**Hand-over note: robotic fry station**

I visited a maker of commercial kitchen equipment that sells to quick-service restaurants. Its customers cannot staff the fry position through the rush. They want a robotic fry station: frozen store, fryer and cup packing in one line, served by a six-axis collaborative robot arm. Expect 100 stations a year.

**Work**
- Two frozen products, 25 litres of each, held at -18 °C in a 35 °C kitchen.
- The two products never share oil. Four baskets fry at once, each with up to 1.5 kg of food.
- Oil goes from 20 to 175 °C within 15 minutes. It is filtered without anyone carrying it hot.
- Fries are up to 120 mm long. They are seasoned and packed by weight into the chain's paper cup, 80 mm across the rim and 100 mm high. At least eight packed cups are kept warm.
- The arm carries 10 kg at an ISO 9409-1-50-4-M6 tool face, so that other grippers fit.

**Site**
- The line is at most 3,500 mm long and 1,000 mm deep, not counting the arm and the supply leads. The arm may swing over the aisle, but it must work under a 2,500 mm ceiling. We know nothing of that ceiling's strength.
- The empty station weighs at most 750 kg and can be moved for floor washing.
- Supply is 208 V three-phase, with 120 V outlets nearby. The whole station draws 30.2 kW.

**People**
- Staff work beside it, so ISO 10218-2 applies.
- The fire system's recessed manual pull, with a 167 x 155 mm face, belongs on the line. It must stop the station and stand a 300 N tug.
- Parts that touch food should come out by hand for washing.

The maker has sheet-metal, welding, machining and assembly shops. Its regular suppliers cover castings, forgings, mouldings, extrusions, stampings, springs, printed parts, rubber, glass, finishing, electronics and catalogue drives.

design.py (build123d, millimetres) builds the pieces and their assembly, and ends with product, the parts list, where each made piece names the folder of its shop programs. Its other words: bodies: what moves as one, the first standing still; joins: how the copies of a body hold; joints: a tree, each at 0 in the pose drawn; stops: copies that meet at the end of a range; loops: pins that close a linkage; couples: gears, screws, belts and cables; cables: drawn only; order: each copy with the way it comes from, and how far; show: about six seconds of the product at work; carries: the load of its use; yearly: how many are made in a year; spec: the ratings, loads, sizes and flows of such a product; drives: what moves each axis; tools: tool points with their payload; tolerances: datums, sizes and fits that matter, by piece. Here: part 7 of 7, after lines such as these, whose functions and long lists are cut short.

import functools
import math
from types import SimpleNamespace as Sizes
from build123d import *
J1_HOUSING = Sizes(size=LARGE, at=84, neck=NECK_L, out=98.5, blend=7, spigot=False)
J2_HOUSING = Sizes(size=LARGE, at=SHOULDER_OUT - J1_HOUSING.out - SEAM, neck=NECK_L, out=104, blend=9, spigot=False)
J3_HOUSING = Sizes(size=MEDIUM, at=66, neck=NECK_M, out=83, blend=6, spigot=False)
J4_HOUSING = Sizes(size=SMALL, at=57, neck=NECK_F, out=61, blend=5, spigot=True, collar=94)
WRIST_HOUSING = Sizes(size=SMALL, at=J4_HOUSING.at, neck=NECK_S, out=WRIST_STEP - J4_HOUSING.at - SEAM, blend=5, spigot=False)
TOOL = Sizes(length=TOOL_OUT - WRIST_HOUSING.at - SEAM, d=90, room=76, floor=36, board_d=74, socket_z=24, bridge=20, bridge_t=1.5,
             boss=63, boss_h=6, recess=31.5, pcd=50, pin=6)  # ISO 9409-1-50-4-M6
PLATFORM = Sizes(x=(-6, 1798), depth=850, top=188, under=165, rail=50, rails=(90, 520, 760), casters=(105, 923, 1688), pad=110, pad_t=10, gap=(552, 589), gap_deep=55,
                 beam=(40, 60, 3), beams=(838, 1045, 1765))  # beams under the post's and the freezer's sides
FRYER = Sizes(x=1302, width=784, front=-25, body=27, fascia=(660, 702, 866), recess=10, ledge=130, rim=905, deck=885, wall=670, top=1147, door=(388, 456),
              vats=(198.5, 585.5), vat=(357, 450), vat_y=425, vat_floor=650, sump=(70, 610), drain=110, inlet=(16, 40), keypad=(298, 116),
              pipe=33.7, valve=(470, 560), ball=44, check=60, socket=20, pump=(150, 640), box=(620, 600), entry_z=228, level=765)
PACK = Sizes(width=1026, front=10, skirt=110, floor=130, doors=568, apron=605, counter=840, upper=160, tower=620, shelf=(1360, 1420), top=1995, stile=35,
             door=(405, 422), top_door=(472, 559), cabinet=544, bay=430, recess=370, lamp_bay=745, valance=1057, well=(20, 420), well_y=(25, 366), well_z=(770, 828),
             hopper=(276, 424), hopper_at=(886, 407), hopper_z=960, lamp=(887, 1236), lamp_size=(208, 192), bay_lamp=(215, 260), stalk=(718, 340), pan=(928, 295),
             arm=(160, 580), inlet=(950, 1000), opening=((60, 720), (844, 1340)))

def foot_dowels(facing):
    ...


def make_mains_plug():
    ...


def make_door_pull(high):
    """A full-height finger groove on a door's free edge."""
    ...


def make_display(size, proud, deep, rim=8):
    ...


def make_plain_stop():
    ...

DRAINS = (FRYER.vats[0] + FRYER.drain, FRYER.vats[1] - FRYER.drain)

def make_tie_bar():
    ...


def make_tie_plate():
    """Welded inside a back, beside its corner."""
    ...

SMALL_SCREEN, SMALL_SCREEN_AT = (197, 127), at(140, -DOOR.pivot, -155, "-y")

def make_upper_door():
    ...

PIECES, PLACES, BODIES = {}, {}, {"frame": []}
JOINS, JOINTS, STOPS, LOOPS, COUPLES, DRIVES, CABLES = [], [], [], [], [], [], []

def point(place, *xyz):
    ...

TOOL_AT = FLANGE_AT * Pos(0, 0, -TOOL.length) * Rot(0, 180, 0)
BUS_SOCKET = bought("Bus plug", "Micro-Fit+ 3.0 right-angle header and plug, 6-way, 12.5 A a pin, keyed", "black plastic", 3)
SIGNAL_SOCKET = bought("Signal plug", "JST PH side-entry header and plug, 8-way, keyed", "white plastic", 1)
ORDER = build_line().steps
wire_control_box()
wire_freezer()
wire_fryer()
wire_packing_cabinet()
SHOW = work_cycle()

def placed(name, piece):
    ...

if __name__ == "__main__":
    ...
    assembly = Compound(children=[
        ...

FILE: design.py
        *placed("Upper door", make_upper_door()),  # Upper door
        *placed("Upper door pull", make_door_pull(PACK.top_door[1])),  # Upper door pull
        *placed("Small screen", make_display(SMALL_SCREEN, 8, 18)),  # Small screen
        *placed("Cabinet stop button", make_plain_stop()),  # Cabinet stop button
        *placed("Tie bar", make_tie_bar()),  # Tie bar
        *placed("Tie plate", make_tie_plate()),  # Tie plate
        *placed("Mains plug", make_mains_plug()),  # Mains plug
    ])

product = {
    "name": "Robotic fry station with a six-axis collaborative robot arm",
    "yearly": 100,
    "pieces": {name: PIECES[name] for name in PLACES},
    "bodies": BODIES,
    "joins": JOINS,
    "joints": JOINTS,
    "stops": STOPS,
    "loops": LOOPS,
    "couples": COUPLES,
    "drives": DRIVES,
    "tools": [{"on": "Tool flange-1", "at": point(TOOL_AT), "payload_kg": 10}],
    # Rails: 48 V from the control box (110 to 220 V mains) through the foot's socket and the harness to all seven boards: 7 A mean, 25 A peak.
    #   The control box plans each move within these 1200 W, so rated torque and full speed are not to be had on all axes at once.
    #   12 V 1 A (gate drivers) and 3.3 V 1 A (control board, encoders) from each joint's power board; 24 V 1 A from the tool board;
    #   120 V 15 A and 24 V 10 A from the freezer's relay box; 208 V three-phase 2 x 39 A, 120 V 10 A and 24 V 10 A from the fryer's contactor box.
    #   Each of the three boxes has its own mains lead. Platform, fryer and packing cabinet each have a welded earth stud, and a wire of its own bonds the cabinet to the fryer.
    # J1 to J6, each: motor on the power board's bridge by its three-core lead and MR30 plug; brake on that board's switch (48 V at half duty) by the red pair;
    #   both encoders on the control board's SPI by the grey ribbon; orders by the harness's CAN pair. The wrist's skin sensors and keypad: their joint's control board, by their tails.
    # Gripper: its own driver, on the tool board's 24 V and RS-485 by the M8 lead.
    # Stop buttons: two NC contacts each, by their own leads to the control box. It brakes the arm under power, then opens the 48 V, and the brakes fall in (category 1).
    #   Its stop circuit opens the motors' 24 V in the two other boxes, and drops the oil pump's and the heaters' contactors; the drain valves then spring shut.
    #   The fire pull's two contacts lie in the same circuit.
    # Drain valves: the contactor box feeds them through one changeover relay, so only one can open, and only while the pan's switch sees the pan and both vats' level probes stand in oil:
    #   the pan then never gets more than 28 of its 32.6 litres. A vat's level probe, its valve's limit switch and its heater's tilt switch lie in the coil circuit of its heating contactor.
    # Drum and outlet door motors, load cells, basket sensors, thermostats, mains switch, evaporator with frame heater, outlet heaters, condensate pan and condensing unit:
    #   the relay box, each by its own lead. The freezer door's switch opens the drum and outlet door motors' 24 V.
    # Basket lifts, heaters, level probes, keypads, oil pump, packing arm and heat lamps: the contactor box, each by its own lead.
    #   Each heater head has a second lead, for probe and thermostat or for high-limit cut-out and tilt switch. The cut-out drops the vat's safety contactor.
    # Rake, feeder, cup scale, seasoning doser, cup dispenser and both screens: the packing arm's controller, each by its own lead. The scale stops rake, feeder and doser at the set weight.
    "cables": CABLES,
    "order": ORDER,
    "show": SHOW,
    "carries": [{"on": ["Hopper deflector-1", "Hopper chute-1"], "newtons": 160}, {"on": ["Vat-1"], "newtons": 210}, {"on": ["Fry basket-1"], "newtons": 15}],
    "spec": {"grams": 600000,
             "volts": 208, "watts": 30200,  # the whole station: heaters 28 kW, freezer 0.8, lamps 0.5, arm 0.35, pump 0.25, small drives and screens 0.3
             "hot": {"Heater-1": 230, "Heater-2": 230}, "mates": [["Tool flange-1", "PCD 50"]],
             "flows": [{"of": "frying oil", "bar": 0.05, "in": [FRYER.x + x, FRYER.vat_y, FRYER.sump[1] - 5], "out": [FRYER.x + x, FRYER.vat_y, PLATFORM.under + 5],
                        "open": {f"drain {k}": 90}, "shut": {f"drain {k}": 0}, "bore": 25} for k, x in enumerate(DRAINS, 1)]},
    "tolerances": {
        "Foot": {"features": [{"at": point(p, 0, 0, -4), "size": "H8", "position": 0.08} for p in foot_dowels("-z")]},
        "Arm seat": {"features": [{"at": point(Rot(0, 0, 90) * p, 0, 0, -4), "position": 0.08} for p in foot_dowels("+z")]},
        "Tool flange": {"features": [{"at": [TOOL.recess / 2, 0, 3 - TOOL.length], "size": "H7"}]},
        **{name: {"features": [{"at": [-h.size.gear_d / 2, 0, h.size.case_z], "size": "H7", "ra": 1.6}]}
           for name, h in (("J1 housing", J1_HOUSING), ("J2 housing", J2_HOUSING), ("J3 housing", J3_HOUSING), ("J4 housing", J4_HOUSING), ("Wrist housing", WRIST_HOUSING))},
    },
}
